Subject: Self-driving boat for floating litter

Hello,

We keep canals, lakes and marina basins clean for about thirty towns. Today two people in a skiff do it with hand nets. We want a self-driving boat that gathers floating litter and brings it to the bank, and we would take 200 a year.

It should sweep at 1 m/s for 8 hours on one charge, and reach 2 m/s empty between sites. Each pass has to clear a strip at least 1.25 m wide and keep everything from a 25 mm bottle cap upward. It must hold 120 litres and 50 kg of wet litter. At the bank the full load has to come clear of the water, and then go ashore in one lift by two people or our davit.

Stowed, the boat must fit a trailer space 2.8 m long, 1.85 m wide and 1.1 m high. Four people carry it to the water, so please aim for 115 kg empty. Some basins are only 0.7 m deep, and it must float there with its full load raised.

Our chargers are for 24 V, and we have planned for a mean draw of 400 W while sweeping. Electrical enclosures must meet IP65. The water is fresh, with weed and plastic bags in it, and people stand close by: keep weed, bags and hands out of the propellers, and give us a stop button that can be reached from outside.

The boat will touch quays and piles at sweeping speed. It should carry on afterwards without anyone resetting it. If a hull is holed, it must stay afloat until we fetch it.

It must see banks and other boats by day and night, and show our control room how full it is. We already own survey antennas, 160 mm across with a 5/8-11 socket, and want to use them.

Regards,
Operations, Waterways Service

**Design reasoning**

**What a day's work asks**

Eight hours at 400 W is 3,200 Wh. The litter weighs 490 N. I expect the boat to weigh more than the 115 kg asked, nearer 130 kg, so a bump at 1 m/s brings about 65 J. These figures set the batteries, the lift and whatever touches the quay first.

**Keeping 50 kg near the middle**

A single hull with the catch ahead of it is simple. With a 1.6 m hull and a 0.76 m basket, the load then sits 1.18 m from the hull's middle and pulls the bow down with 490 N x 1.18 m = 580 N m. Two hulls with the basket between them put the load 87 mm from the middle, or 43 N m. I choose the catamaran: hulls 1,600 mm long and 250 mm wide, with a 610 mm channel.

A conveyor would lift litter continuously, but its belt and rollers would run all day in weed. A basket in the channel needs power only at the bank. It is 464 x 764 x 433 mm below its rim, with about 137 litres inside its bars.

**Sweeping wider than the channel**

Hulls set 1.25 m apart would sweep the strip directly and be 1.75 m wide, which fits the trailer. But the bridge, stern box and catch would all span twice the distance, and mass is already tight. Two splayed mesh arms do it instead. Their tip rollers leave 1,404 mm between them, and the boat is 1,660 mm wide over the rollers.

**Arms that give both ways**

With rigid arms, 65 J stopped within 20 mm averages 3.2 kN at the roller. So each arm has two pivots. At the root, two tension springs hold a link outward against a rubber buffer. A bank alongside pushes the arm in by 30 degrees, until it points straight ahead, and the springs return it.

A bump from ahead pushes the other way. For that the arm turns on a knee at the link's fore end, just ahead of the stem. A 400 N gas spring on a 58 mm lever holds it straight with at least 23 N m, and it yields at about 70 N on the roller. Over 75 degrees the spring shortens by 82 mm and takes at least 400 N x 82 mm = 33 J.

The rails are 20 x 20 x 3 mm 6061 tube. At an estimated peak of 31 N m, one rail alone sees 31,000 / 1,013 mm³ = 31 MPa. The pivots are stainless sleeves in polymer bushes, which need no grease under water.

**In, but not out again**

A mesh gate hangs in the basket's mouth and opens only inward. Its mesh reaches up to its top bar, and from there to the rim a fixed strip of mesh on a cross bar closes the mouth. A counterweight leaves an estimated 0.1 N m to shut it. The pivot is 195 mm above water, so about 0.5 N at the surface opens it. It shuts against a sill when the boat backs or the basket rises. The basket's 12.5 mm mesh has 11 mm gaps.

**Raising the catch**

A gantry and winch would have to stand above the raised basket's grip, over 1,150 mm from the ground, and the trailer allows 1,100. Two linear actuators beside the basket stay low. They raise a cradle by 350 mm, and the basket rests on it by its rim.

Litter, basket and cradle weigh about 610 N. With the litter 250 mm off the middle and friction in the guides, I estimate 1,200 to 1,400 N, against 2,000 N rated. The guide tubes stand 85 mm from the actuators and run in acetal forks at 150 mm pitch, so they would wedge only at a friction near 150 / (2 x 85) = 0.9. The actuators' screws lock themselves and serve as the brake. The cradle's rails and the basket's rim pass the hulls with 30 mm of room, or 25 mm when all play is taken up, so that fingers are not trapped.

**Thrust, steering and charge**

A rudder collects weed and does nothing at rest. Two thrusters 860 mm apart steer by unequal thrust. Each is a bought 24 V, 900 W ducted unit that gives 230 N at rest. At 2 m/s I estimate 320 N from both, against 300 N of drag with the basket raised. Their guards have gaps under 8 mm, more than 40 mm from the blades, because 11 mm would let a thin finger in. The fine ribs cost some of that thrust. A skid runs below each thruster.

Two 24 V, 80 Ah packs hold 3,840 Wh. They stand low in the hulls, aft of the middle, for trim.

**Hulls from flat sheet**

Moulded plastic hulls would need tooling, and inserts wherever arms, lift and thrusters pull. At 200 boats a year I prefer 2 mm 5052 sheet, laser cut, folded and welded, with sawn 6063 tube. The shape therefore has only flat panels and straight bends. Studs outside the hulls stand in 6 mm pads welded on, so none pierces the skin. The basket is stainless tube and mesh; small journals are turned.

The stern box joins the hulls aft. The bridge floor and two 40 mm square beams join them forward.

For flooding, the sealed sterns hold about 46 litres of air and the bows and bays 42 litres of foam. The packs displace 27 litres more, and the metal adds its own volume.

**Eyes, wires and the stop**

The bridge carries a dome camera, a camera with radar behind the front window, a radar behind each side window, and a camera under its floor that watches the basket. A turned pedestal takes your antenna's 5/8-11 socket. The thruster drives, computer and control board sit on one tray in the stern box.

Power cables enter the box through split seals in the hull sides. Thruster leads leave through glands in its floor, at 590 mm, above the loaded waterline. The stop button on the stern opens the motor contactor and the lift's supply, and leaves the computer running.

**Building and servicing it**

The hulls are welded first, then joined, drilled and painted. Foam, fittings, thrusters, tray and packs follow. The bridge is wired on the bench and screwed down from the channel. Guides, actuators and cradle go in next, then lids, arms and basket. An arm comes off with its two knee screws and the gas spring. Packs lift out through the side hatches, once two hand screws and two plugs are undone on each.

**Check against the brief**

- Stowed size: met, 2,509 x 1,660 x 974 mm against 2,800 x 1,850 x 1,100. Resting bow down it is lower, and at most 2,509 + 974 x sin 9° = 2,661 mm long.
- Mass, 115 kg: missed. I estimate 130 kg, 32.5 kg for each carrier. The 15 kg packs therefore travel apart, and come out without tools: 130 - 30 = 100 kg, 25 kg each, before the bar and foam named below add theirs. The miss stays open until you tell me whether the packs may be carried separately.
- Strip 1.25 m: met, 1,404 mm between the rollers.
- Bottle caps: mesh met, with 11 mm gaps; leakage round the gate, the basket's mouth and the arm roots to be tested.
- 120 litres: room met. 137 litres fit up to the rim, less about 2 for the gate: 135. Only about 103 lie below the gate's top bar, and the mesh strip holds in the rest. Tall litter under the strip, litter between the strip and the counterweight, and a gate that must open into so full a basket are to be tested. 50 kg: lift force to be tested.
- Load clear of the water: to be tested. The basket's floor rises to 630 mm, about 90 mm above the estimated loaded waterline.
- One lift ashore: to be tested; basket and litter are about 58 kg, heavy for two people. A full basket goes by davit, on four eyes over the grip's posts. If two of them carry all 570 N, the rim's ends see an estimated 90 MPa, against 205 at yield. The basket must first be proof-loaded with twice its load.
- Water 0.7 m deep: to be tested. I estimate 465 mm of draft empty; 50 kg over 0.68 m² of waterplane adds 74 mm.
- 8 hours at 400 W: capacity met with new packs, 3,840 Wh against 3,200; the draw is to be tested. Packs worn below 3,200 / 3,840 = 83% must be replaced. Runs at 2 m/s come out of the 640 Wh left: 20 minutes at an estimated 1,900 W.
- 2 m/s: to be tested, with only 20 N to spare, and the fine guards and the mass of the bar and foam will take some or all of that. If the measured thrust falls short, the boat needs stronger thrusters.
- IP65: to be tested.
- Propeller guards: met for hands, and for children's fingers: ISO 13857 asks for 40 mm behind a slot of up to 8 mm, and the blades lie deeper. Weed and bags to be tested.
- Stop button and antenna: met; the button is on the stern's outer face, and the pedestal has the 5/8-11 thread. Chargers: the 24 V agrees, but I need to know from you whether they suit lithium packs and stay within the socket's 30 A. Each boat also needs a plug for your charger's cable, which bridges the socket's pilot pins; it isn't in the model yet.
- Quays and piles: missed at the worst. Two arms together only just take an empty boat at 1 m/s; one arm alone on a pile, or a loaded boat, leaves energy for the bows. Near banks and piles that the radars see, the controller must therefore hold it to 0.5 m/s, a limit still to be programmed, where one arm stops even a full boat: 180 x 0.5² / 2 = 23 J, against 33, which leaves room for the mass of the bar and foam. The 1 m/s asked for sweeping is missed there, and whether the slower pass will do is a question for you. The springs should return the arms without a reset, which is to be tested. Some piles will go unseen. A rubber-faced bar from stem to stem, above the arms and reaching out past them when folded, must take the rest: with a full load all (130 + 50) / 2 = 90 J, when a pile meets a stem or comes between the hulls, where no arm gives. It must leave the upper knee screws free, and reach past the bridge, which stands 100 mm ahead of the stems. Its rubber, its section and its seats on the stems are still to be worked out.
- Afloat when holed: missed at the worst, otherwise to be tested, with little buoyancy to spare. With one bay flooded and a full basket raised, I expect it to roll over, so leak probes send it home and lower the basket under way. The hulls need more foam, round the packs so that these still lift out, and along the outer sides above the water, sized by a stability sum for that case and tried by flooding; it adds mass.
- Day and night view, and fill level, which the camera sees through the mesh strip: to be tested.

Two more trade-offs remain. Ashore the boat rests 9 degrees bow down, and with the basket down the open stern lid leans on its lifting eyes.

The model that follows lacks the rubber-faced bar, the further foam and the charging plug named in the check above, and release waits for all three.

design.py (build123d, millimetres) builds the pieces and their assembly, and ends with product, the parts list, where each made piece names the folder of its shop programs. Its other words: bodies: what moves as one, the first standing still; joins: how the copies of a body hold; joints: a tree, each at 0 in the pose drawn; stops: copies that meet at the end of a range; loops: pins that close a linkage; springs: their two ends; cables: drawn only; order: each copy with the way it comes from, and how far; show: about six seconds of the product at work; carries: the load of its use; yearly: how many are made in a year; spec: the ratings, loads, sizes and flows of such a product; drives: what moves each axis; tools: tool points with their payload; balances: it walks, flies, swims or balances. Part 1 of 5:

FILE: design.py
"""Self-driving litter-collecting catamaran: welded aluminium hulls, two thrusters, sprung sweep arms and a lifting basket."""

import functools
import math

from build123d import *


# x runs across to port, y aft from the stems, z up from the skids. Plating lies outside its moulded lines.

# Hulls
PLATE = 2  # hull and stern box plating, also its inner bend radius
SEAM = 0.3  # gap where two flanges of one sheet meet
HULL_X = 430  # centre line of each hull
HULL_L = 1600
HULL_HALF = 125
DECK = 720
KNUCKLE = 490  # where the bow's taper ends
CHINE = 420
KEEL = 200
TUCK, KEEL_RISE = 325, (920, 1400)  # the keel rises aft: the boat floats level, and the thrusters get room and water
PEAK_Y, PEAK_VENT = 200, 3  # collision bulkhead, which also backs the arm root; its vent lies under the deck
# Peak and aft bulkheads rise into seams across the deck, the fore one into two slots: all are welded from above, and ground flush
DECK_TAB, TAB_X, TAB_PLAY = 20, 105, 0.25
HAND_WAY, HAND_Z, LIMBER = (190, 120), 640, (60, 15)  # the fore bulkhead lets a hand through to the bow, and water to the drain
STEP_Y, STEP_Z = 1420, 600  # the aft bulkhead steps back over the sealed stern, so that cables go straight from the bay into the stern box
FOREFOOT = 250
HALF, SHEER, HULL_END = HULL_HALF - PLATE, DECK - PLATE, HULL_L - PLATE
FLARE = HALF / KNUCKLE
KEEL_HALF = FLARE * (KNUCKLE - FOREFOOT)
CHANNEL = HULL_X - HULL_HALF
GROMMET_HOLE = 40  # lugs and plugs pass the bare hole, and a split seal is then closed round their cables
TRANSIT_WAYS = dict(near=(7, (-7.5, -6)), far=(7, (-7.5, 6)), lift=(5, (2, -12)), leak=(3, (10, -7)), trunk=(8, (7, 6)))  # cable, up and along
FINE_PITCH = 1.5  # of the M16 and M22 threads
PLUG_GRIP, SEAL_GRIP = 0.6, 3  # rubber plugs, and cable seals, are so much over the bore
WAY_Y, WAY_Z = 1375, 660  # where the cables enter the stern box
RISER_Y = 330  # where it rises into the bridge
# Closed-cell foam and the sealed sterns float the swamped boat. The foam goes into the painted hull, in slabs that pass the hatch and the hand way
FOAM_GAP, BOW_FOAM = 4, (115, 250, 110)  # to the plating; half a bow's wedge: wide, long, high
BAY_FOAM_W, BAY_FOAM_L, BAY_FOAM_Z = 60, 260, (225, 570)  # the slab between the two bilge slabs
DRAIN_X, DRAIN_Y, BOX_DRAIN_Y, DRAIN_L = 35, (460, 1345), 1352, 16  # bay, stern and stern box, each at its fore end, which is low ashore
PROBE, PROBE_AT, BOX_PROBE_AT = (30, 20, 12), (HULL_X, 772), (-100, 1341)  # leak probes in both bays and the stern box
BAY_VENT = (1120, 630)
CLIP_BASE, CLIP_AXIS, CLIP_BORE = 25, 9, 10  # bonded cable clips
TRUNK_CLIPS, TRUNK_Z, LEAD_CLIPS = (1150, 900, 650), 690, (455, 355)  # along the port hull; down to each thruster
PAD_T = 6  # every stud on a hull stands in a pad that is welded on, so none pierces the skin
FENDER, FENDER_Z, FENDER_PITCH, FENDER_SEAT = (30, 115, 20), 607, 70, 6
FENDER_X = HULL_HALF - FENDER[0] / 2 - 5

# Battery packs, set aft to trim the boat
PACK, PACK_X, PACK_Y, PACK_EAR = (100, 420, 325), 452, 1050, 24
SHELF_Z, SHELF_L, SHELF_T = 310, 520, 3
PACK_HOLES = [(0, y * (PACK[1] + PACK_EAR) / 2) for y in (-1, 1)]
PACK_KNOB = (30, 14, PACK[2] + 5)  # of the hand screws, in reach of the hatch: across, high, and its height above the pack's ear

# Skids and thrusters
SKID_D, SKID_WALL, SKID_R = 25, 2, 100
SKID_START, SKID_DIP_Y = (235, 178), 1000
SKID_FALL, SKID_DIP = 2, 30  # degrees below level: along the keel, and ahead of the thruster
SKID_FEET, SKID_FOOT_L, SKID_FOOT_T = (370, 860), 80, 5
SKEG_HEAD, SKEG_HEEL, SKEG_BACK = 1240, 1280, 1345  # it carries the boat ashore, under the aft bulkhead
GUARD_Y, GUARD_Z, GUARD_BAR, GUARD_STEM = 1825, 470, (210, 30), 40
GUARD_ROOT = (12, 70)  # it spans the transom, so that a bump goes into the hull's sides: depth at its ends and at the stem
THRUSTER_Y, THRUSTER_PAD, THRUSTER_HOLES = 1500, 111, (36, 45)
NOZZLE_D, NOZZLE_BORE, HUB_D, PROPELLER_PITCH, LEAD_ANGLE = 210, 174, 84, 100, 50  # the lead leaves the nozzle so far inboard of its top
CAGE_RIBS, CAGE_RIB, CAGE_RINGS = 64, (2, 6), (46, 54.5, 63, 71.5, 79.5)  # guards at both ends, with gaps under 8, over 40 from the blades: ISO 13857, children
MOUNT, MOUNT_T, MOUNT_STUDS = (110, 180), 6, (84, 150)
THRUSTER_Z = TUCK - PLATE - 2 * MOUNT_T - THRUSTER_PAD

# Stern box
BOX_Y, BOX_TOP, BOX_HALF = 1325, 772, 513
BOX_FLOOR = 590
STUB_X, STUB_Y, STUB_D, STUB_H = 460, (1415, 1515), 36, 82
BOSS_D, BOSS_H, BOSS_SPIGOT, BOSS_DEEP = 28, 5, 22, 11
STOP_X, SOCKET_X, VENT_X, PANEL_Z, PANEL_D = -110, 110, 200, 700, 22  # stop button and charging socket, the isolator between them; 22 mm holes
ISOLATOR, ISOLATOR_NECK, ISOLATOR_SHAFT, ISOLATOR_POLES = (60, 60, 36), 10, 10, 30  # its case lies behind the panel
ISOLATOR_KNOB = (36, 8, 10, 22)  # across, its disc's height, its grip's width and height
BOX_GLAND = (270, 1574)

# Lids
LID_T, LID_DEEP = 1.5, 26
COAMING = (15, 25, 2)  # wide, high, wall
SEAL_W, SEAL_T, SEAL_GAP = 20, 10, 7  # hollow D seal: wide, free and squeezed; 60 N a metre, so a latch draws 30 N
LID_RISE = COAMING[1] + SEAL_GAP + LID_T
LID_ROOM = (9, 5, 11)  # from a lid's outside to the coaming: at the hinges, the ends and the latches
HATCH, HATCH_X, HATCH_Y = (838, 170), 374, 893  # long, wide; inboard edge; middle
HATCH_HINGES, HATCH_LATCHES = (-260, 260), (-230, 230)
STERN_LID, STERN_HINGES, STERN_LATCHES = (670, 273), (-234, 234), (-232, 232)  # it swings up between the open hatches
LATCH_IN, LATCH_KNOB, LATCH_D, LATCH_FLATS, LATCH_CAM = 44, 38, 16, 14, 26
STERN_PIN_Z = 777
LID_OPEN = 90
HANDLE_L, HANDLE_PITCH, HANDLE_H, HANDLE_D, HANDLE_SEAT = 150, 124, 40, 22, 17
HANDLE_PAD, HANDLE_PAD_T = (170, 40), 4  # seal-welded behind the plating

# Bridge
SHELL = 2
RIM_T, RIM_W = 4, 32
RIM_SEAL_W, RIM_SEAL, RIM_GAP = 12, 6, 4  # foam seal outside the screws: wide, free, and squeezed when the rim's posts seat
BRIDGE_TOP, BRIDGE_BACK, ROOF_BACK, ROOF_FRONT = 858, 455, 424, -14
ROOF_CORNER, CHEEK_X, CHEEK_SWEEP, FRONT_HALF = (362, 55), 185, 0.4, 90
BASE, ROOF = DECK + RIM_GAP + RIM_T, BRIDGE_TOP - SHELL
RIM_SCREWS = [(x, 437) for x in range(-300, 301, 100)] + [(s * x, y) for s in (1, -1) for x, y in ((400, 8), (295, -34), (190, -74), (70, 4))]
# A knee behind each bow handle stands on a tongue of the rim, which is screwed down beside the hull, from the open channel
TONGUE_Y, TONGUE_W, TONGUE_END, TONGUE_SCREWS, BRIDGE_KNEE_T, BRIDGE_KNEE_TIPS = 282, 32, 280, (295, 335), 3, (10, 30)
RIM_SCREWS += [(s * x, TONGUE_Y) for s in (1, -1) for x in TONGUE_SCREWS]
BEAM, BEAM_L, BEAM_Y = (40, 40, 2), 890, (240, 380)
FRONT_WINDOW = dict(opening=(94, 56), screws=(54, 38))
SIDE_WINDOW = dict(opening=(100, 44), screws=(57, 30))
FRONT_WINDOW_Z, SIDE_WINDOW_AT, BOW_HANDLE_AT = 806, (150, 50), (335, 92)  # on the side facet: from the stem, up the slope
WINDOW_MARGIN, PANE_T, FRAME_T = 7, 4, 6
PANE_RING, PANE_GROOVE, PANE_LAND, PANE_CORNER = 2, (2.5, 1.6), 2.5, 6  # O-ring's cord; groove wide and deep; its place outside the opening
DOME_RING, DOME_GROOVE, PEDESTAL_RING, PEDESTAL_GROOVE = (110, 3), (4, 2.4), (30, 2.5), (3, 2)  # O-rings and their grooves
LENS, LENS_DROP = (28, 24, 4), 13
FRONT_SENSOR_L = 40
RADAR, RADAR_BACK, RADAR_DROP, RADAR_PITCH = (40, 70, 25), 58, 4, 50  # each stands upright and looks level through its sloping window
BRACKET_FOOT, BRACKET_STUDS, BRACKET_WAY = 30, 19, 20
DOME_Y, DOME_D, DOME_H, DOME_BALL, DOME_PCD = 84, 130, 52, 80, 90
AERIAL_Y, AERIAL_D, AERIAL_H = 238, 160, 68
AERIAL_THREAD, AERIAL_PITCH = 5 / 8 * 25.4, 25.4 / 11  # survey mount, 5/8 inch, 11 threads an inch
PEDESTAL_D, PEDESTAL_FOOT, PEDESTAL_TOP, PEDESTAL_H = 48, 4, 36, 35
PEDESTAL_STUD, PEDESTAL_RELIEF = 14, (12.8, 2.5, 4)  # thread reliefs: diameter, width below and above
JACK_D, JACK_AT, FEED_Y, FEED_D, FEED_ENDS = 11, (50, 12), 345, 12, (14, 16)  # TNC jack on the antenna's neck, and its way through the roof
ARCH_HALF, ARCH_H, ARCH_FOOT, ARCH_SCREWS = 71, 114, 26, (212, 388)
ARCH_TOP, ARCH_KNEE, ARCH_TOE, ARCH_BASE = (335, 430), (272, 43), (202, 41), (182, 418)
EYE_Y, EYE_Z, EYE, EYE_LUG, EYE_SOCKET = 300, 648, (46, 60, 44), 30, (70, 315)  # camera that watches the basket fill
BRIDGE_VENT = (-70, 315)

# Sweep arms. Each hangs in a link, and gives both ways: a bank folds the two inward about the root's pivot,
# and a bump from ahead folds the arm alone outward about the link's knee, which lies just ahead of the stem.
PIVOT, SPLAY, ARM_SWING = (272, 236), 30, 30
KNEE_AT, KNEE_SWING = 305, 75  # from 70 degrees on the roller lies behind the stem
ARM_TUBE, ARM_TOP = 20, 584
ARM_WALL, RAIL_WALL = 2, 3
ARM_LOW = 310
ARM_ROOT, ARM_MID, ARM_TIP, ROLLER_AT = 55, 500, 890, 988  # along the arm, from the root's pivot
STRUT = 12
STRAP_T, STRAP_NOSE, STRAP_EAR, STRAP_TAPER, JAW_T = 6, 13, (150, 28), 25, 6
STRAP_FLANK = [(120, -10), (KNEE_AT - 10, -50), (KNEE_AT + 20, -42)]  # the top strap widens inward, to carry the crank
LINK_POST, LINK_POST_AT, LINK_RIB_H, LINK_RIB_END = 25, 14, 22, 255  # the arm's rails rest against the ribs
KNEE_BUSH, KNEE_SLEEVE, KNEE_FIT, KNEE_PLAY = (10, 12, 7, 18), (6.5, 13, 18, 3), 0.15, 2  # as the gate's; play in the bush, and along it
# The gas spring holds the arm straight with 24 N m, against 10 N m from the flow at top speed. It gives at 70 N on the roller,
# never takes more than 31 N m, and stores 37 J: the boat brings 32 J an arm at 1 m/s.
CRANK_T, CRANK_AT, CRANK_LOBE, CRANK_STOP = 12, (28, -62), 13, (22, 62)  # its stud, and its stop face, from the knee
TAIL_STUD, TAIL_LUG = (57, -30), (40, 32)
ARM_BUSH, BUSH_T, ARM_PLAY = (16, 18, 12, 24), 1, 3  # bore, seat, length, flange; the play takes up welding and eight coats
PIVOT_SLEEVE, PIVOT_FIT = (8.5, 16), 0.06  # bore and length: its bolt clamps it to the strap; its play in the bush
PIN_HOLE = 8.4  # close clearance for M8
ROOT_T, ROOT_SPAN, ROOT_Z, ROOT_RIB_Z = 4, (205, 478), (462, 610), 490
ROOT_PAD_W, ROOT_PAD_Y = 44, (222, 461)
ROOT_STUDS = [(y, z) for y, top in zip(ROOT_PAD_Y, (545, 585)) for z in (477, top)]
ROOT_WEB = ((254, 252), 440)  # its fore edge, and the station where it meets the base
STILE_AT, STILE_W = 26, 36  # stiffener behind the web
SPRING_ANCHOR, STOP_REACH, STOP_D = (320, 305), 100, 13  # an M8 screw's head is the stop
# Inside its hooks each spring is 198 long at rest and 226 at the stop: 83 to 138 N, with 330 MPa in the coils and 630 in the hooks
SPRING_WIRE, SPRING_D, SPRING_COILS = 3, 24, 39  # close wound, without initial tension
SPRING_FREE = (SPRING_COILS + 1) * SPRING_WIRE + 2 * (SPRING_D - 2 * SPRING_WIRE)  # inside the hooks
POST_FLATS, POST_NECK, POST_GROOVE, POST_H, POST_THREAD = 10, 6, (14, 18), 20, 16  # hexagon bar
BUFFER_D, BUFFER_H, BUFFER_AT, BUFFER_PAD = 30, 15, (75, 581), (90, 50)
ROLLER_D, ROLLER_T, ROLLER_TOP, ROLLER_BORE = 128, 16, 632, 12
SLEEVE_D, SLEEVE_BORE, SLEEVE_FLANGE, SLEEVE_T, END_PLAY = 11.9, 8.5, 20, 1.5, 0.5
MAST, MAST_Z, MAST_BOLT_Z, TIP_TOP = 15, (470, 650), (515, 574), 626
CARRIER_T, CARRIER_W, GUSSET_L, GUSSET_T = 5, 26, 70, 6
MESH_PITCH, ARM_WIRE, BASKET_WIRE, MESH_LAP = 12.5, 1.6, 1.2, 4

# Gate: it hangs in the basket's mouth, rises with it, and opens inward only
GATE_Y, GATE_Z, GATE_SWING = 562, 660, 80  # its pivot
GATE_BARS, GATE_BAR, GATE_WIRE = (603, 560, 373), (10, 1), 1
GATE_T, GATE_W, GATE_FLOOD = 3, 16, 6  # the bars flood through the sides, and so give no lift
GATE_FIT, GATE_PLAY = 0.4, 3  # in the bush, which lets a sleeve lean 3 degrees; and at each side, for what gate and basket are out after welding
WEIGHT_D, WEIGHT_TAP, WEIGHT_AT = 25, 12, (26, 44)  # counterweight, aft of and above the pivot: 0.07 to 0.1 N m is left to shut the gate
GATE_BUSH, GATE_SLEEVE, GATE_STOP_REACH = (10, 12, 7, 18), (6.5, 20, 18, 2), 30  # the sleeve's bore, length, collar and its thickness
HANGER_T, HANGER_LAND, WELD_NUT = 3, 15, (10, 5)
CHEEK_AT, CHEEK_END, CHEEK_Z, SOCKET_WAY = 100, (224, 485), (370, 575), 20  # the cheeks lead litter from the arm roots into the basket

# Lift
LIFT_X, LIFT_Y, STROKE = 265, 887, 350  # rails, guide rods and actuators lie in one plane; all that moves passes the hulls with 25 for fingers
CRADLE_RAIL, CRADLE_TIE, CRADLE_TOP = (20, 50, 2), (15, 25, 2), 713  # rails, legs and guide rods are one section
TIE_DRAIN, TIE_DRAIN_AT = 4, 12  # welds shut both ends of a tie, so it vents and drains through a hole near each
CRADLE_ROOM, BASKET_PLAY, LOW_TIE_Z = 5, 3, 245  # ahead of the basket and behind it; to each side; the aft tie runs under it, clear of the stern lid
HORN, HORN_TIP, HORN_BEHIND, KEY_Y = (20, 40), 3, 6, 200  # lead-ins, out and high; a basket that is turned round lands on the aft pair with its keys
BACK_STOP_Z = 350  # the water's drag presses the basket against stops that reach so high
ACTUATOR_Z, ACTUATOR_L, ACTUATOR_ROD, ACTUATOR_EYE, ACTUATOR_MOTOR, ACTUATOR_PIN = 175, 455, 20, 21, 38, 8.2  # a driver reaches the upper pin under the rail
GEARBOX, MOTOR_TOP = (14, 44), 110  # above the rear pin
LUG_T, LUG_W, LUG_GAP = 4, 25, 22
ROD_Y = LIFT_Y - 85
ROD_L, ROD_PLAY = 565, (2, 0.8)  # in the guides: across to each side, and fore and aft in all
GUIDE_H, GUIDE_W, GUIDE_NECK, GUIDE_FLANGE, GUIDE_OUT, GUIDE_LEAD, GUIDE_STUDS = 40, 112, 72, 8, 42, (2, 6), 92
GUIDE_Z, GUIDE_PITCH, GUIDE_PAD = 543, 150, (200, 120)
LIFT_SOCKET = (1000, 570)

# Basket
BASKET_L, BASKET_HALF, BASKET_RIM, BAR, BAR_WALL = 764, 232, 275, 12, 1  # its rim passes the deck's edge at 30
BASKET_LOW, SILL_Z, KEY_L, GRIP_FOOT_L = 280, 378, 40, 30
GRIP_D, GRIP_WALL, GRIP_HALF, GRIP_POST_X, GRIP_Y, GRIP_Z = 22, 1.5, 175, 246, 290, 790
LIFTING_EYE = (4, 24, 14, 10)  # for the davit's sling, over the grip's posts: thick, wide, its hole's height and diameter

# Electrics, each cased unit with its middle, its case and its sockets on top
TRAY, TRAY_T, TRAY_Y, TRAY_STUDS = (560, 200), 6, 1455, [(x, 1465) for x in (-200, 0, 200)]
TRAY_TOP = BOX_FLOOR + PLATE + TRAY_T
EAR, EAR_T, SOCKET_H = 14, 3, 8
UNITS = {
    "Computer": ((-20, 1405), (150, 90, 50), [(-55, -25), (0, 25), (55, -25), (20, -25)]),
    "Router": ((135, 1405), (90, 80, 28), [(-30, -25), (-30, 0), (-30, 25), (30, -25), (30, 0), (30, 25)]),
    "Converter": ((240, 1405), (40, 70, 30), [(0, -24), (0, 0), (0, 24)]),
    "Thruster drive": ((215, 1510), (70, 60, 28), [(-22, -18), (-22, 18), (22, -18), (22, 0)]),
    "Contactor": ((-115, 1510), (50, 50, 55), [(-15, 14), (15, 14), (0, -14)]),
    "Battery junction": ((-20, 1500), (60, 40, 30), [(-20, -11), (0, -11), (20, 11), (20, -11)]),
    "Fuse block": ((95, 1510), (90, 50, 30), [(x, y) for y in (-14, 14) for x in (-33, -11, 11, 33)] + [(x, 0) for x in (-22, 0, 22)]),
    "Sensor hub": ((210, 170), (120, 80, 30), [(x, y) for y in (-22, 22) for x in (-45, -15, 15, 45)]),
    "Position receiver": ((-200, 315), (80, 60, 26), [(-20, 0), (20, 0)]),
}
BOARD, BOARD_T, BOARD_CORNER, BOARD_AT, BOARD_RISE = (140, 90), 1.6, 3, (-195, 1405), 8
BOARD_HOLE, BOARD_HOLES = 3.2, [(x, y) for x in (-65, 0, 65) for y in (-40, 40)]
BOARD_PLUGS = dict(supply=(-48, 35), stop=(-24, 35), coil=(12, 35), port_drive=(25, 35), starboard_drive=(39, 35), computer=(53, 35),
    port_lift=(-18, -35), starboard_lift=(-46, -35), starboard_leak=(12, -35), port_leak=(23, -35), box_leak=(34, -35), charger=(45, -35))

# Torque hinge, from its data sheet
HINGE_L = 50  # length along the pin
HINGE_W = 50  # width, open flat
HINGE_T = 6  # leaf thickness
HINGE_K = 13  # barrel diameter
HINGE_PIN = 6  # pin diameter
HINGE_HAND = 1  # 1 left: the fixed leaf at the left, seen from the front with the longer barrel at the bottom; -1 right
HINGE_SPLIT = 31.0  # length of the fixed leaf's barrel
HINGE_PX = 30  # screw pitch across the pin
HINGE_PY = 30  # screw pitch along the pin
HINGE_HOLE = 5.3  # screw hole
HINGE_SINK = 10.6  # countersink diameter

# Gas spring 8/18, from its data sheet
GAS_L, GAS_STROKE = 285, 100  # extended, between the balls' middles
GAS_ROD, GAS_TUBE, GAS_BODY = 8, 18, 142  # diameters, and the tube's length
GAS_BALL, GAS_RISE, GAS_HEX, GAS_THREAD = 10, 11, 8, 12.5  # M6 ball stud: ball, its middle above the seat, flats, length of thread
GAS_HEAD, GAS_SHANK, GAS_END = 16, 10, 20  # socket and its shank across; from the ball's middle to the shank's end

# Cable gland M16, from its data sheet
GLAND_D = 16  # entry thread, major diameter
GLAND_TL = 8  # length of the entry thread, from the hexagon
GLAND_RING = 1  # sealing ring under the hexagon, squeezed
GLAND_S = 19  # spanner size of body and dome nut
GLAND_H = 23  # height above the panel, tightened
GLAND_HEX = 5.5  # top of the body's hexagon above the panel
GLAND_NECK = 16.1  # neck inside the dome nut
GLAND_SEAL = 13.2  # outside of the seal
GLAND_CMAX = 10  # thickest cable
GLAND_NS = 22  # spanner size of the locknut
GLAND_NT = 5  # thickness of the locknut
GLAND_PANEL = 2  # panel between sealing ring and locknut, as drawn

# M12 panel socket and angled plug, from their data sheets
M12_OUT, M12_DEEP, M12_BEHIND = 8, 9, 15  # the socket before the panel, its thread's depth, and its back
M12_RING, M12_ARM = (20, 5.5), (29, 25.5)  # the plug's grip; its cable's outlet, aside and before the panel

# Emergency stop, from its data sheet
ESTOP_D = 22  # threaded body in the hole
ESTOP_COLLAR = 29.5  # collar diameter
ESTOP_COLLAR_H = 11  # collar height
ESTOP_HEAD = 40  # mushroom head diameter
ESTOP_HEAD_H = 19  # head height
ESTOP_RISE = 39  # head's top above the panel, without a key
ESTOP_TRAVEL = 5  # travel to the latch
ESTOP_KEY_D = 0  # lock barrel in the head, 0 for twist release
ESTOP_PANEL = 2  # panel thickness that it is drawn for
ESTOP_MAX_PANEL = 5  # thickest panel
ESTOP_NUT = 29  # fixing ring diameter
ESTOP_NUT_H = 6  # fixing ring height
ESTOP_DEEP = 47  # depth behind the panel's front, without solder tabs
ESTOP_BLOCK_W = 10  # width of one contact block
ESTOP_BLOCK_L = 38  # length of the contact blocks
ESTOP_BLOCKS = 2  # contact blocks side by side
ESTOP_SCREW = 5.5  # head of a terminal screw, turned from behind (0: solder tabs)
ESTOP_TERM_W = 0  # solder tab's width (0: screw terminals)
ESTOP_TERM_T = 0  # solder tab's thickness
ESTOP_TERM_L = 0  # solder tab's length

# Fasteners, A4 stainless: nuts lock themselves, screws and ball studs go in with threadlocker, except the packs' hand screws, which have spring washers; the studs in the stern box's floor and in the roof are sealed after coating
CLEAR = {3: 3.4, 4: 4.5, 5: 5.5, 6: 6.6, 8: 9}
COARSE = {3: 0.5, 4: 0.7, 5: 0.8, 6: 1, 8: 1.25}
CLINCH = {4: (5.4, 7.9, 2), 5: (6.4, 8.7, 2), 6: (8.7, 11, 4)}  # shank, body, body height
CLOSED = {4: (7, 10), 5: (7, 10), 6: (9, 12.5)}  # closed-end clinch nuts, for holes in the weather skin: depth of thread, height
POST_M3, POST_M6 = 4.2, 8.7  # holes for clinch standoffs
SHOULDERS = {8: (30, 6, 11, 13, 5.5, 4)}  # ISO 7379: shoulder length, thread and its length, head across and high, key
SUNK_HEAD = 2.24  # ISO 10642 head, times the thread

UP, DOWN, PORT, STARBOARD, AFT, FORE = (0, 0, 1), (0, 0, -1), (1, 0, 0), (-1, 0, 0), (0, 1, 0), (0, -1, 0)
ON_BASE = (Align.CENTER, Align.CENTER, Align.MIN)
HANGING = (Align.CENTER, Align.CENTER, Align.MAX)


def sin(degrees):
    return math.sin(math.radians(degrees))


def cos(degrees):
    return math.cos(math.radians(degrees))


def tan(degrees):
    return math.tan(math.radians(degrees))


def at(origin, z=UP, x=None):
    return Location(Plane(origin, x_dir=x, z_dir=z))


def grid(across, along):
    return [(x * across / 2, y * along / 2) for x in (-1, 1) for y in (-1, 1)]


def flipped(place, depth=0):
    """The same spot seen from behind, depth further in."""
    return place * Location((0, 0, -depth), (180, 0, 0))


def twin(place, thick=None, about=0):
    """The mirror image of a place: for a flat piece of that thickness turned over, or else for a piece that is symmetric in its own y."""
    plane = Plane(place)
    image = lambda v: Vector(-v.X, v.Y, v.Z)
    return at(image(plane.origin + plane.z_dir * (thick or 0)) + Vector(2 * about, 0, 0), image(plane.z_dir) * (-1 if thick else 1), image(plane.x_dir))


def pair(*places, thick=None):
    """The places to port, then their images to starboard."""
    return [*places, *(twin(place, thick) for place in places)]


def facet(corners, outward):
    """The plane of a flat panel, with x along its first edge, and the panel's outline in it."""
    a, b, c = (Vector(p) for p in corners[:3])
    normal = (b - a).cross(c - a).normalized()
    plane = Plane(a, b - a, normal * math.copysign(1, normal.dot(Vector(outward))))
    return plane, [(q.X, q.Y) for q in (plane.to_local_coords(Vector(p)) for p in corners)]


def flange(a, b, c, d):
    """A panel bent on the edge a to b, kept clear of its neighbours at both ends."""
    gap = (Vector(b) - Vector(a)).normalized() * SEAM
    return [Vector(a) + gap, Vector(b) - gap, Vector(c) - gap, Vector(d) + gap]


def folded(thick, outward, *panels, relief=0):
    """A bent sheet, inner radius one thickness. Panels are given by their moulded corners; each further one begins with the edge on which it is bent from an earlier one."""
    faces = [Face(Wire.make_polygon(panel)) for panel in panels]
    normals, bends = [facet(panels[0], outward)[0].z_dir], []
    for child, panel in enumerate(panels[1:], 1):
        a, b = Vector(panel[0]), Vector(panel[1])
        parent = next(k for k in range(child) if all(abs((p - Vector(panels[k][0])).dot(normals[k])) < 1e-6 for p in (a, b)))
        along = (b - a).normalized()
        back, onward = ((v - along * v.dot(along)).normalized() for v in (faces[parent].center() - a, faces[child].center() - a))
        angle, hinge = onward.get_angle(-back), onward.cross(back).normalized()
        normals.append(normals[parent].rotate(Axis((0, 0, 0), hinge), angle))
        radius = -thick if onward.dot(normals[parent]) < 0 else 2 * thick
        setback = abs(radius) * tan(angle / 2)
        for k, inward in ((parent, back), (child, onward)):
            keep = Plane(a + inward * setback, z_dir=inward)
            faces[k] = faces[k].split(keep, Keep.TOP)
        bends.append((parent, child, a + back * setback, a + onward * setback, along, hinge, angle, radius))
    solids = [Solid.extrude(face, normal * thick) for face, normal in zip(faces, normals)]
    for parent, child, start, end, along, hinge, angle, radius in bends:
        spans = [[(Vector(v) - origin).dot(along) for v in faces[k].vertices() if (Vector(v) - origin).cross(along).length < 1e-5]
            for k, origin in ((parent, start), (child, end))]
        a, b = start + along * (max(map(min, spans)) + relief), start + along * (min(map(max, spans)) - relief)
        section = Face(Wire.make_polygon([a, b, b + normals[parent] * thick, a + normals[parent] * thick]))
        solids.append(Solid.revolve(section, angle, Axis(a + normals[parent] * radius, hinge)))
    return solids[0].fuse(*solids[1:]).clean()


def punched(d, places, reach=PLATE + 1):
    """Round cutters through a sheet, one on the z axis of each place."""
    return [Solid.make_cylinder(d / 2, 2 * reach, Plane(place).offset(-reach)) for place in places]


def plate(thick, outline, *holes, corner=0):
    """A flat plate; holes are (diameter, centres)."""
    with BuildPart() as part:
        with BuildSketch() as sketch:
            Polygon(*outline, align=None)
            if corner:
                fillet(sketch.vertices(), corner)
            for d, centres in holes:
                with Locations(*centres):
                    Circle(d / 2, mode=Mode.SUBTRACT)
        extrude(amount=thick, dir=UP)
    return part.part


def lug(thick, width, reach, hole):
    """A round-ended lug about its hole; its foot lies on y = reach."""
    with BuildPart() as part:
        with BuildSketch():
            Rectangle(width, reach, align=(Align.CENTER, Align.MIN))
            Circle(width / 2)
            Circle(hole / 2, mode=Mode.SUBTRACT)
        extrude(amount=thick)
    return part.part


def oblong(length, width):
    return [(-length / 2, -width / 2), (length / 2, -width / 2), (length / 2, width / 2), (-length / 2, width / 2)]


def mirrored(half):
    """A whole outline from its half at +x."""
    return [*half, *((-x, y) for x, y in reversed(half) if x)]


def grown(outline, by):
    """A clockwise outline with each side moved out by so much."""
    points = [Vector(p) for p in outline]
    normals = [Vector(UP).cross(b - a).normalized() for a, b in zip(points, points[1:] + points[:1])]
    return [tuple(p + (normals[k - 1] + normals[k]) * (by / (1 + normals[k - 1].dot(normals[k]))))[:2] for k, p in enumerate(points)]


def tube(section, length, mitred=False, holes=()):
    """A sawn tube along z: section is (diameter, wall), or (wide, high, wall) and a corner radius if it has one. Mitres leave the +x side long; holes are (diameter, z), across in y."""
    spare = section[0] * mitred
    with BuildPart() as part:
        with BuildSketch(Plane.XY.offset(-spare)) as sketch:
            if len(section) == 2:
                Circle(section[0] / 2)
            else:
                Rectangle(*section[:2])
                for corner in section[3:]:
                    fillet(sketch.vertices(), corner)
            offset(amount=-section[:3][-1], mode=Mode.SUBTRACT)
        extrude(amount=length + 2 * spare)
        if mitred:
            split(bisect_by=Plane((0, 0, 0), z_dir=(1, 0, 1)))
            split(bisect_by=Plane((0, 0, length), z_dir=(1, 0, -1)))
        for d, z in holes:
            with Locations(at((0, 0, z), AFT)):
                Cylinder(d / 2, 2 * section[0], mode=Mode.SUBTRACT)
    return part.part


def mitred_frame(place, length, width):
    """Places of the two long and the two short tubes of a mitred frame with that centre line."""
    return ([place * at((-length / 2, y * width / 2, 0), PORT, (0, y, 0)) for y in (-1, 1)],
        [place * at((x * length / 2, -width / 2, 0), AFT, (x, 0, 0)) for x in (-1, 1)])


def turned(*profile):
    """A round piece from its (radius, z) profile."""
    with BuildPart() as part:
        with BuildSketch(Plane.XZ):
            Polygon(*profile, align=None)
        revolve(axis=Axis.Z)
    return part.part


def wire_mesh(length, width, wire):
    # The cross wires lie on z = 0; wires of square section
    stations = lambda span: [(k - (count - 1) / 2) * MESH_PITCH for count in [int((span - wire) // MESH_PITCH) + 1] for k in range(count)]
    cross = [Solid.make_box(wire, width, wire, Plane((x - wire / 2, -width / 2, 0))) for x in stations(length)]
    long = [Solid.make_box(length, wire, wire, Plane((-length / 2, y - wire / 2, wire))) for y in stations(width)]
    return Part(Compound(cross + long).wrapped)


# ---------------------------------------------------------------- Hulls, each about its own centre line

HULL = Pos(HULL_X, 0, 0)
BOW_INWARD = Vector(-1, -FLARE, 0).normalized()
BULKHEADS = (KNUCKLE + 1.5, BOX_Y)
DEADRISE = (HALF - KEEL_HALF) / (CHINE - KEEL)
KEEL_SLOPE = (TUCK - KEEL) / (KEEL_RISE[1] - KEEL_RISE[0])
KEEL_LINE = [(KNUCKLE, KEEL), (KEEL_RISE[0], KEEL), (KEEL_RISE[1], TUCK), (HULL_END, TUCK)]


def breadth(z):
    """Moulded half breadth between keel and chine."""
    return KEEL_HALF + DEADRISE * (z - KEEL)


def bilge_x(z):
    """The outside of the port hull's inner bilge."""
    return HULL_X - breadth(z) - PLATE * math.hypot(1, DEADRISE)


def keel_z(y):
    """Moulded height of the keel where it rises."""
    return KEEL + KEEL_SLOPE * (y - KEEL_RISE[0])


def section(low, top=SHEER):
    return mirrored([(breadth(low), low), (HALF, CHINE), (HALF, top)])


def on_bow(y, z, off=0):
    """A place on the port hull's inner bow wall, facing the channel."""
    return at(Vector(HULL_X - FLARE * y, y, z) + BOW_INWARD * (PLATE + off), BOW_INWARD, (-FLARE, 1, 0))


def on_wall(y, z):
    """A place on the port hull's inner side, facing the channel."""
    return at((CHANNEL, y, z), STARBOARD, UP)


ROOT_STUD_PLACES = [on_bow(y, z) for y, z in ROOT_STUDS]
KEEL_DRAINS = [at((DRAIN_X, DRAIN_Y[0], KEEL), DOWN), at((DRAIN_X, DRAIN_Y[1], keel_z(DRAIN_Y[1])), (0, KEEL_SLOPE, -1))]
BILGE_FOAM_X = (breadth(BAY_FOAM_Z[0]) - FOAM_GAP, HALF - FOAM_GAP)  # its outer face, at the foot and at the top


def side_plating(side):
    x = side * HALF
    return folded(PLATE, (side, 0, 0), [(x, KNUCKLE, CHINE), (x, HULL_END, CHINE), (x, HULL_END, SHEER), (x, KNUCKLE, SHEER)],
        [(x, KNUCKLE, CHINE), (x, KNUCKLE, SHEER), (0, 0, SHEER), (0, 0, CHINE)])


def make_outer_side():
    with BuildPart() as side:
        add(side_plating(1))
    return side.part


@functools.cache
def make_port_inner_side():
    local = lambda places: [HULL.inverse() * place for place in places]
    with BuildPart() as side:
        add(side_plating(-1))
        add(punched(GROMMET_HOLE, local([on_wall(WAY_Y, WAY_Z)])), mode=Mode.SUBTRACT)
        add(punched(GLAND_D + 0.3, local([on_wall(*LIFT_SOCKET), on_wall(*BAY_VENT)])), mode=Mode.SUBTRACT)
    return side.part


def make_starboard_inner_side():
    with BuildPart() as side:
        add(mirror(make_port_inner_side(), Plane.YZ, mode=Mode.PRIVATE))
    return side.part


def make_keel():
    edges = [[(s * breadth(z), y, z) for s in (-1, 1)] for y, z in KEEL_LINE]
    flat = [(0, FOREFOOT, KEEL), edges[0][1], *edges[1][::-1], edges[0][0]]
    with BuildPart() as keel:
        add(folded(PLATE, DOWN, flat, *(fore + aft[::-1] for fore, aft in zip(edges[1:], edges[2:]))))
        add(punched(BOSS_SPIGOT + 0.3, KEEL_DRAINS), mode=Mode.SUBTRACT)
    return keel.part


def bilge_plating(side):
    edge, high = [(side * breadth(z), y, z) for y, z in KEEL_LINE], (side * HALF, KNUCKLE, CHINE)
    return folded(PLATE, (side, 0, 0), [*edge, (side * HALF, HULL_END, CHINE), high], [edge[0], high, (0, 0, CHINE), (0, FOREFOOT, KEEL)])


def make_port_bilge():
    with BuildPart() as bilge:
        add(bilge_plating(1))
    return bilge.part


def make_starboard_bilge():
    with BuildPart() as bilge:
        add(bilge_plating(-1))
    return bilge.part


def make_peak_bulkhead():
    half, low = FLARE * PEAK_Y, CHINE - (CHINE - KEEL) * PEAK_Y / FOREFOOT
    return plate(PLATE, mirrored([(0, low), (half, CHINE), (half, DECK)]), (PEAK_VENT, [(0, SHEER - 10)]))


def make_fore_bulkhead():
    with BuildPart() as bulkhead:
        with BuildSketch():
            Polygon(*section(KEEL), align=None)
            with Locations((-TAB_X, SHEER), (TAB_X, SHEER)):
                Rectangle(DECK_TAB, 2 * PLATE)
            with Locations((0, HAND_Z)):
                RectangleRounded(*HAND_WAY, 20, mode=Mode.SUBTRACT)
            with Locations((0, KEEL)):
                Rectangle(*LIMBER, align=(Align.CENTER, Align.MIN), mode=Mode.SUBTRACT)
        extrude(amount=PLATE, dir=UP)
    return bulkhead.part


def make_aft_bulkhead():
    fore = BULKHEADS[1]
    edge = lambda y, z: [(HALF, y, z), (-HALF, y, z)]
    with BuildPart() as bulkhead:
        add(folded(PLATE, AFT, [(x, fore, z) for x, z in section(keel_z(fore + PLATE), STEP_Z)], edge(fore, STEP_Z) + edge(STEP_Y, STEP_Z)[::-1],
            edge(STEP_Y, STEP_Z) + edge(STEP_Y, DECK)[::-1]))
    return bulkhead.part


def make_transom():
    with BuildPart() as transom:
        with BuildSketch():
            Polygon(*section(TUCK, SHEER - PLATE), align=None)
            offset(amount=PLATE, kind=Kind.INTERSECTION)
        extrude(amount=PLATE, dir=UP)
    return transom.part


def make_battery_shelf():
    return plate(SHELF_T, oblong(2 * breadth(SHELF_Z), SHELF_L), (CLINCH[6][0], [(PACK_X - HULL_X + x, y) for x, y in PACK_HOLES]))


def make_bow_foam():
    """Half of a wedge that rests on the chine; its aft face lies on y = 0."""
    wide, long, high = BOW_FOAM
    return plate(high, [(0, -long), (wide - FLARE * long, -long), (wide, 0), (0, 0)])


def make_bilge_foam():
    """It fills one side of the hull ahead of the pack, and stands clear of the keel, where water runs to the drain."""
    return plate(BAY_FOAM_L, [*zip(BILGE_FOAM_X, BAY_FOAM_Z), *((BAY_FOAM_W / 2, z) for z in BAY_FOAM_Z[::-1])])


def make_bay_foam():
    """It goes in last, between the bilge slabs."""
    with BuildPart() as foam:
        Box(BAY_FOAM_W, BAY_FOAM_L, BAY_FOAM_Z[1] - BAY_FOAM_Z[0], align=(Align.CENTER, Align.MIN, Align.MIN))
    return foam.part


def make_drain_boss():
    """Its spigot ends flush with the inside of the keel."""
    return boss(DRAIN_L - PLATE, PLATE)


def make_drain_plug():
    """DIN 908, with its sealing ring under the collar."""
    return screw(GLAND_D, 10.5, [(GLAND_D / 2, 0), (10, 0), (10, 1.5), (10.5, 1.5), (10.5, 4.5)], 8)


def make_leak_probe():
    with BuildPart() as probe:
        with BuildSketch():
            RectangleRounded(*PROBE[:2], 3)
        extrude(amount=PROBE[2])
        with BuildSketch(Plane.XZ):  # water bridges the two pins in this gap
            Rectangle(PROBE[0] / 3, PROBE[2] / 2)
        extrude(amount=PROBE[1], both=True, mode=Mode.SUBTRACT)
    return probe.part


def make_cable_clip():
    """The cable runs along x."""
    with BuildPart() as clip:
        with BuildSketch():
            RectangleRounded(CLIP_BASE, CLIP_BASE, 3)
        extrude(amount=3)
        with Locations(at((0, 0, CLIP_AXIS), PORT)):
            Cylinder(CLIP_BORE / 2 + 2, 10)
            Cylinder(CLIP_BORE / 2, 10, mode=Mode.SUBTRACT)
    return clip.part


def make_fender():
    with BuildPart() as fender:
        Box(*FENDER, align=ON_BASE)
        fillet(fender.edges().filter_by(Axis.Y).group_by(Axis.Z)[-1], 5)
        with Locations(*((0, y * FENDER_PITCH / 2, FENDER[2]) for y in (-1, 1))):
            CounterBoreHole(CLEAR[6] / 2, 9, FENDER[2] - FENDER_SEAT)
    return fender.part


def make_fender_pad():
    return plate(PAD_T, oblong(*FENDER[:2]), (6, [(0, y * FENDER_PITCH / 2) for y in (-1, 1)]), corner=3)


# ---------------------------------------------------------------- Skids and thrusters

SKID_KNEE = (SKID_DIP_Y, SKID_START[1] - (SKID_DIP_Y - SKID_START[0]) * tan(SKID_FALL))
SKID_PATH = [SKID_START, SKID_KNEE, (SKID_DIP_Y + (SKID_KNEE[1] - SKID_D / 2) / tan(SKID_DIP), SKID_D / 2), (GUARD_Y - GUARD_BAR[1] / 2, SKID_D / 2),
    (GUARD_Y - GUARD_BAR[1] / 2, GUARD_Z)]
THRUSTER = at((HULL_X, THRUSTER_Y, THRUSTER_Z), AFT, UP)
MOUNT_TOP = Pos(HULL_X, THRUSTER_Y, TUCK - PLATE - MOUNT_T)


def make_skid():
    with BuildPart() as skid:
        with BuildLine(Plane.YZ) as path:
            FilletPolyline(*SKID_PATH, radius=SKID_R)
        with BuildSketch(Plane((0, *SKID_START), z_dir=(0, cos(SKID_FALL), -sin(SKID_FALL)))):
            Circle(SKID_D / 2)
            Circle(SKID_D / 2 - SKID_WALL, mode=Mode.SUBTRACT)
        sweep(path=path.wire())
    return skid.part


def skid_foot(y):
    drop = lambda along: SKID_START[1] + SKID_D / 2 / cos(SKID_FALL) - (y + along - SKID_START[0]) * tan(SKID_FALL) - KEEL + PLATE
    half = SKID_FOOT_L / 2
    return plate(SKID_FOOT_T, [(-half, drop(-half)), (half, drop(half)), (half, 0), (-half + drop(-half), 0)])


def make_fore_skid_foot():
    return skid_foot(SKID_FEET[0])


def make_aft_skid_foot():
    return skid_foot(SKID_FEET[1])


def make_skeg():
    under = lambda y: (y, keel_z(y) - PLATE * math.hypot(1, KEEL_SLOPE))
    return plate(SKID_FOOT_T, [(SKEG_HEEL, SKID_D), (SKEG_BACK, SKID_D), under(SKEG_BACK), under(SKEG_HEAD)])


def make_stern_guard():
    reach = GUARD_Y - HULL_L
    with BuildPart() as guard:
        with BuildSketch() as sketch:
            Polygon(*mirrored([(HALF, 0), (HALF, GUARD_ROOT[0]), (GUARD_STEM / 2, GUARD_ROOT[1]), (GUARD_STEM / 2, reach - GUARD_BAR[1]),
                (GUARD_BAR[0] / 2, reach - GUARD_BAR[1] / 2), (GUARD_BAR[0] / 2, reach)]), align=None)
            fillet(sketch.vertices().filter_by(lambda v: v.Y > 0), 5)
        extrude(amount=MOUNT_T, dir=UP)
    return guard.part


def make_keel_doubler():
    return plate(MOUNT_T, oblong(*MOUNT), (6, grid(*MOUNT_STUDS)), corner=10)


def make_thruster_plate():
    with BuildPart() as mount:
        add(plate(MOUNT_T, oblong(*MOUNT), (CLEAR[6], grid(*MOUNT_STUDS)), corner=10))
        with Locations(*((x, y, MOUNT_T) for x, y in grid(*THRUSTER_HOLES))):
            CounterSinkHole(CLEAR[6] / 2, SUNK_HEAD * 6 / 2, counter_sink_angle=90)
    return mount.part


def make_thruster_nozzle():
    """Nozzle with its mounting pad, and the tail cone on four vanes."""
    inner, outer = NOZZLE_BORE / 2, NOZZLE_D / 2
    with BuildPart() as nozzle:
        with BuildSketch(Plane.XZ):
            with BuildLine():
                Polyline((outer, -42), (outer - 3, 15), (inner + 6, 57), (inner, 57), (inner, -42))
                ThreePointArc((inner, -42), ((inner + outer) / 2, -51), (outer, -42))
            make_face()
            with BuildLine():
                Polyline((0, 105), (0, 33), (HUB_D / 2, 33), (HUB_D / 2, 45))
                RadiusArc((HUB_D / 2, 45), (0, 105), -90)
            make_face()
        revolve(axis=Axis.Z)
        with Locations((0, 0, 46)):
            with PolarLocations((inner + HUB_D / 2) / 2 - 1, 4, 45):
                Box(inner - HUB_D / 2 + 6, 4, 18)
        with BuildSketch(Plane.YZ.offset(THRUSTER_PAD)):
            RectangleRounded(THRUSTER_HOLES[0] + 18, THRUSTER_HOLES[1] + 18, 9)
        extrude(amount=inner + 1 - THRUSTER_PAD)
        with Locations(*(at((THRUSTER_PAD, y, z), PORT) for y, z in grid(*THRUSTER_HOLES))):
            Hole(6 / 2, 13)
    return nozzle.part


def make_thruster_base():
    """Nose cone, stator base with its bearing tube, and four arms out to the nozzle."""
    with BuildPart() as base:
        with BuildSketch(Plane.XZ):
            with BuildLine():
                Polyline((0, -135), (0, -57), (14, -57), (14, -42), (9, -42), (9, 15), (14, 15), (14, -25), (HUB_D / 2, -25), (HUB_D / 2, -87))
                RadiusArc((HUB_D / 2, -87), (0, -135), 50)
            make_face()
        revolve(axis=Axis.Z)
        for turn in range(0, 360, 90):
            with BuildSketch(Plane.XZ.rotated((0, 0, turn))):
                Polygon((HUB_D / 2 - 2, -63), (NOZZLE_BORE / 2 - 0.1, -42), (NOZZLE_BORE / 2 - 0.1, -27), (HUB_D / 2 - 2, -33), align=None)
            extrude(amount=3.5, both=True)
    return base.part


def make_intake_guard():
    """A cone of swept ribs from the nose to the nozzle's lip: bags and weed slide off it outward."""
    (thick, deep), nose, lip = CAGE_RIB, (40, -116), ((NOZZLE_BORE + NOZZLE_D) / 4, -51)
    with BuildPart() as rib:
        with BuildSketch(Plane.XZ):
            Polygon((nose[0] + 1, nose[1] - 1), (nose[0] + 1, nose[1] - 1 - deep), (lip[0] + 1, lip[1] - 1 - deep), (lip[0] + 1, lip[1] - 1), align=None)
        extrude(amount=thick / 2, both=True)
    with BuildPart() as guard:
        with BuildSketch(Plane.XZ):
            with Locations(nose, lip):
                Rectangle(2 * thick, deep + 2, align=(Align.CENTER, Align.MAX))
        revolve(axis=Axis.Z)
        with PolarLocations(0, CAGE_RIBS):
            add(rib.part)
    return guard.part


def make_outlet_guard():
    (thick, deep), rim = CAGE_RIB, NOZZLE_BORE / 2 + 3
    with BuildPart() as guard:
        with BuildSketch(Plane.XY.offset(57)):
            for radius, wide in ((rim, 3 * thick), *((radius, thick) for radius in CAGE_RINGS[::-1])):
                Circle(radius + wide / 2)
                Circle(radius - wide / 2, mode=Mode.SUBTRACT)
            with PolarLocations((CAGE_RINGS[0] + rim) / 2, 4, 45):
                Rectangle(rim - CAGE_RINGS[0], 2 * thick)
        extrude(amount=deep)
    return guard.part


# Windings and potting
def make_thruster_stator():
    with BuildPart() as stator:
        with BuildSketch(Plane.XY.offset(-18)):
            Circle(18)
            with PolarLocations(23, 12):
                Rectangle(12, 7)
            Circle(14, mode=Mode.SUBTRACT)
        extrude(amount=30)
    return stator.part


def make_thruster_bearing():
    return turned((6.05, 0), (9, 0), (9, -12), (6.05, -12))


def make_thruster_rotor():
    """Shaft, collar and magnet bell."""
    return turned((0, -52), (12, -52), (12, -42.2), (6, -42.2), (6, 15.2), (12, 15.2), (12, 21), (30, 21), (30, -22), (36, -22), (36, 26), (0, 26))


def make_propeller():
    tip = NOZZLE_BORE / 2 - 2
    with BuildPart() as blade:
        for radius, chord in ((HUB_D / 2 - 5, 18), (63, 30), (tip, 28)):
            with BuildSketch(Plane.YZ.offset(radius)):
                angle = math.degrees(math.atan(PROPELLER_PITCH / math.tau / radius))
                Polygon((-chord, 0), (-chord / 3, -2), (chord, 0), (-chord / 3, 2), align=None, rotation=angle)
        loft()
        Cylinder(tip, 60, mode=Mode.INTERSECT)
    with BuildPart() as propeller:
        with Locations((0, 0, -22)):
            Cylinder(HUB_D / 2, 52, align=ON_BASE)
        with PolarLocations(0, 3):
            add(blade.part)
        with Locations((0, 0, 26)):
            Cylinder(36, 60, align=HANGING, mode=Mode.SUBTRACT)
    return propeller.part


# ---------------------------------------------------------------- Lids, each about the middle of its hinged edge, on the face that it covers

HATCH_AT = at((HATCH_X, HATCH_Y, DECK), UP, FORE)
STERN_LID_AT = Pos(0, BOX_Y, BOX_TOP)
HATCH_PIN = (-HINGE_K / 2, HINGE_K / 2)
STERN_PIN = (-HINGE_K / 2, STERN_PIN_Z - BOX_TOP)


def coaming_line(lid):
    """Length and width of the coaming's centre line, and its middle."""
    near, end, far = LID_ROOM
    return lid[0] - 2 * end - COAMING[0], lid[1] - near - far - COAMING[0], (lid[1] + near - far) / 2


def hinge_holes(stations):
    return [x + k * HINGE_PY / 2 for x in stations for k in (-1, 1)]


def lid_nuts(stations, pin):
    return [at((x, 0, pin[1] + HINGE_PX / 2), FORE) for x in hinge_holes(stations)]

def lid_pan(size, hinges, latches, pin):
    top = LID_RISE - LID_T
    corners = [(x, y + size[1] / 2) for x, y in oblong(size[0] - 2 * LID_T, size[1] - 2 * LID_T)]
    skirts = [flange((*a, top), (*b, top), (*b, LID_RISE - LID_DEEP), (*a, LID_RISE - LID_DEEP)) for a, b in zip(corners, corners[1:] + corners[:1])]
    with BuildPart() as lid:
        add(folded(LID_T, UP, [(*corner, top) for corner in corners], *skirts, relief=LID_T / 2))
        add(punched(CLINCH[5][0], lid_nuts(hinges, pin)), mode=Mode.SUBTRACT)
        with BuildSketch(Plane.XY.offset(top)):
            with Locations(*((x, size[1] - LATCH_IN) for x in latches)):
                Circle(LATCH_D / 2 + 0.15)
            with Locations(*((x + k * (LATCH_FLATS / 2 + 2.15), size[1] - LATCH_IN) for x in latches for k in (-1, 1))):
                Rectangle(4, LATCH_D, mode=Mode.SUBTRACT)
        extrude(amount=LID_T, mode=Mode.SUBTRACT)
    return lid.part


def lid_seal(size):
    length, width, middle = coaming_line(size)
    with BuildPart() as seal:
        with BuildSketch():
            with Locations((0, middle)):
                RectangleRounded(length + SEAL_W, width + SEAL_W, SEAL_W / 2)
                Rectangle(length - SEAL_W, width - SEAL_W, mode=Mode.SUBTRACT)
        extrude(amount=SEAL_T)
        fillet(seal.edges().group_by(Axis.Z)[0], SEAL_T - SEAL_GAP)
    return seal.part


def make_hatch():
    return lid_pan(HATCH, HATCH_HINGES, HATCH_LATCHES, HATCH_PIN)


def make_stern_lid():
    return lid_pan(STERN_LID, STERN_HINGES, STERN_LATCHES, STERN_PIN)


def make_hatch_seal():
    return lid_seal(HATCH)


def make_stern_lid_seal():
    return lid_seal(STERN_LID)


def make_hatch_coaming():
    return tube(COAMING, coaming_line(HATCH)[0], mitred=True)


def make_hatch_end_coaming():
    return tube(COAMING, coaming_line(HATCH)[1], mitred=True)


def make_stern_coaming():
    return tube(COAMING, coaming_line(STERN_LID)[0], mitred=True)


def make_stern_end_coaming():
    return tube(COAMING, coaming_line(STERN_LID)[1], mitred=True)


def deck_edge(y):
    return min(PLATE + FLARE * y, HULL_HALF), y


def make_bow_deck():
    return plate(PLATE, mirrored([deck_edge(0), deck_edge(PEAK_Y)]))


def make_stern_deck():
    return plate(PLATE, mirrored([deck_edge(STEP_Y + PLATE), deck_edge(HULL_L)]))


def make_deck():
    length, width, middle = coaming_line(HATCH)
    with BuildPart() as deck:
        with BuildSketch():
            Polygon(*mirrored([deck_edge(y) for y in (PEAK_Y + PLATE, KNUCKLE, STEP_Y)]), align=None)
            with Locations((HATCH_X + middle - HULL_X, HATCH_Y)):
                RectangleRounded(width - COAMING[0], length - COAMING[0], 3, mode=Mode.SUBTRACT)
            with Locations(*((HATCH_X + HATCH_PIN[0] - HINGE_PX / 2 - HULL_X, HATCH_Y + y) for y in hinge_holes(HATCH_HINGES))):
                Circle(CLINCH[5][0] / 2, mode=Mode.SUBTRACT)
            with Locations((0, RISER_Y)):
                Circle(GROMMET_HOLE / 2, mode=Mode.SUBTRACT)
            with Locations(*((x, BULKHEADS[0] + PLATE / 2) for x in (-TAB_X, TAB_X))):
                Rectangle(DECK_TAB + PLATE, PLATE + TAB_PLAY, mode=Mode.SUBTRACT)
        extrude(amount=PLATE, dir=UP)
    return deck.part


def hinge_helper(side, low, high):
    """A leaf whose barrel reaches from low to high along the pin."""
    inner = HINGE_K / 2 + 0.3
    with BuildPart() as leaf:
        with Locations((side * (HINGE_W / 2 + inner) / 2, 0, HINGE_T / 2)):
            Box(HINGE_W / 2 - inner, HINGE_L, HINGE_T)
        fillet(leaf.edges().filter_by(Axis.Z).sort_by(lambda e: side * e.center().X)[-2:], 3)
        chamfer(leaf.faces().sort_by(Axis.Z)[-1].edges().sort_by(lambda e: side * e.center().X)[1:], 0.6)
        with Locations((side * (inner + 0.1) / 2, (low + high) / 2, HINGE_T / 2)):
            Box(inner + 0.1, high - low, HINGE_T)
        with Locations(Location((0, (low + high) / 2, HINGE_K / 2), (90, 0, 0))):
            Cylinder(HINGE_K / 2, high - low)
            Cylinder(HINGE_PIN / 2 + 0.02, high - low, mode=Mode.SUBTRACT)
        with Locations((side * HINGE_PX / 2, -HINGE_PY / 2, HINGE_T), (side * HINGE_PX / 2, HINGE_PY / 2, HINGE_T)):
            CounterSinkHole(HINGE_HOLE / 2, HINGE_SINK / 2, counter_sink_angle=90)
    return leaf.part


def make_hinge_fixed_leaf():
    return hinge_helper(-HINGE_HAND, -HINGE_L / 2, HINGE_SPLIT - HINGE_L / 2)


def make_hinge_moving_leaf():
    return hinge_helper(HINGE_HAND, HINGE_SPLIT - HINGE_L / 2 + 0.2, HINGE_L / 2)


def make_hinge_pin():
    with BuildPart() as pin:
        with Locations(Location((0, 0, HINGE_K / 2), (90, 0, 0))):
            Cylinder(HINGE_PIN / 2, HINGE_L - 1)  # held in the fixed leaf; the moving one rubs on it
    return pin.part


LATCH_GRIP = LID_RISE + PLATE


def make_latch_body():
    with BuildPart() as body:
        Cylinder(LATCH_D / 2, LATCH_GRIP - 3, align=HANGING)
        Box(LATCH_FLATS, 2 * LATCH_D, 2 * LATCH_GRIP, mode=Mode.INTERSECT)
        Cylinder(LATCH_D / 2 + 4, 2, align=ON_BASE)
        Hole(4.05)
    return body.part


def make_latch_knob():
    with BuildPart() as knob:
        with BuildSketch(Plane.XY.offset(2.1)):
            Circle(LATCH_KNOB / 2)
            with PolarLocations(LATCH_KNOB / 2 + 5, 6):
                Circle(7, mode=Mode.SUBTRACT)
        extrude(amount=6)
        with Locations((0, 0, 3)):
            Cylinder(4, LATCH_GRIP, align=HANGING)
        with Locations((0, 0, 3 - LATCH_GRIP)):
            Box(5.5, 5.5, 6, align=HANGING)
    return knob.part


def make_latch_cam():
    """Its wings slope down, to draw the lid onto its seal as it turns; their steeper tips lead in."""
    ramp, thick = [(3, 0), (14, -3.5), (16, -5.5)], 3
    with BuildPart() as cam:
        with BuildSketch(Plane((0, LATCH_CAM, -LATCH_GRIP), PORT, FORE)):
            Polygon(*mirrored(ramp + [(x, z - thick) for x, z in ramp[::-1]]), align=None)
        extrude(amount=LATCH_CAM + 8)
        with Locations((0, 0, 2.9 - LATCH_GRIP)):
            Cylinder(6.5, 3, align=HANGING)
        Box(5.5, 5.5, 3 * LATCH_GRIP, mode=Mode.SUBTRACT)
    return cam.part


def make_handle():
    with BuildPart() as handle:
        with Locations((0, 0, HANDLE_H)):
            Cylinder(HANDLE_D / 2, HANDLE_L, rotation=(0, 90, 0))
        fillet(handle.edges().filter_by(GeomType.CIRCLE), HANDLE_D / 3)
        with BuildSketch():
            with GridLocations(HANDLE_PITCH, 0, 2, 1):
                RectangleRounded(16, 18, 5)
        extrude(amount=HANDLE_H)
        with Locations((0, 0, HANDLE_H + HANDLE_D)):
            with GridLocations(HANDLE_PITCH, 0, 2, 1):
                CounterBoreHole(CLEAR[6] / 2, 5.5, HANDLE_H + HANDLE_D - HANDLE_SEAT)
    return handle.part


def make_handle_pad():
    return plate(HANDLE_PAD_T, oblong(*HANDLE_PAD), (CLINCH[6][0], [(x * HANDLE_PITCH / 2, 0) for x in (-1, 1)]), corner=5)


# ---------------------------------------------------------------- Stern box

BOX_EAVE, BOX_FOOT = (BOX_HALF, BOX_TOP - PLATE), (HULL_X + HALF, DECK)
BOX_SLOPE = Vector(BOX_EAVE[1] - BOX_FOOT[1], 0, BOX_FOOT[0] - BOX_EAVE[0]).normalized()
STERN_HANDLE = at(Vector((BOX_EAVE[0] + BOX_FOOT[0]) / 2, (BOX_Y + HULL_L) / 2, (BOX_EAVE[1] + BOX_FOOT[1]) / 2) + BOX_SLOPE * PLATE, BOX_SLOPE, AFT)
STUBS = pair(*(Pos(STUB_X, y, BOX_TOP) for y in STUB_Y))
BOX_NUTS = [at((x, BOX_Y, STERN_PIN_Z - HINGE_PX / 2), FORE) for x in hinge_holes(STERN_HINGES)]
BOX_GLANDS = pair(at((*BOX_GLAND, BOX_FLOOR), DOWN))
STOP, MAIN_SWITCH, SOCKET, VENT = (at((x, HULL_L, PANEL_Z), AFT, PORT) for x in (STOP_X, 0, SOCKET_X, VENT_X))
BOX_DRAIN = at((0, BOX_DRAIN_Y, BOX_FLOOR), DOWN)


def handle_holes(*handles):
    return [handle * Pos(x * HANDLE_PITCH / 2, 0) for handle in handles for x in (-1, 1)]


def make_stern_trough():
    low, front, back = BOX_FLOOR + PLATE, BOX_Y + PLATE, HULL_END
    eave = [(BOX_EAVE[0] + BOX_SLOPE.Z * 2, BOX_EAVE[1] - BOX_SLOPE.X * 2), (BOX_EAVE[0] - 2, BOX_EAVE[1])]
    wall = [(-CHANNEL, low), *mirrored([(CHANNEL, low), (CHANNEL, DECK), BOX_FOOT, *eave])[:-1]]
    floor = [(-CHANNEL, front, low), (CHANNEL, front, low), (CHANNEL, back, low), (-CHANNEL, back, low)]
    with BuildPart() as trough:
        add(folded(PLATE, DOWN, floor, *([(x, y, z) for x, z in wall] for y in (front, back))))
        add(punched(CLINCH[5][0], BOX_NUTS), mode=Mode.SUBTRACT)
        add(punched(GLAND_D + 0.3, [*BOX_GLANDS, VENT]), mode=Mode.SUBTRACT)
        add(punched(PANEL_D + 0.3, [STOP, MAIN_SWITCH, SOCKET]), mode=Mode.SUBTRACT)
        add(punched(BOSS_SPIGOT + 0.3, [BOX_DRAIN]), mode=Mode.SUBTRACT)
        add(punched(6, [Pos(x, y, BOX_FLOOR) for x, y in TRAY_STUDS]), mode=Mode.SUBTRACT)
    return trough.part
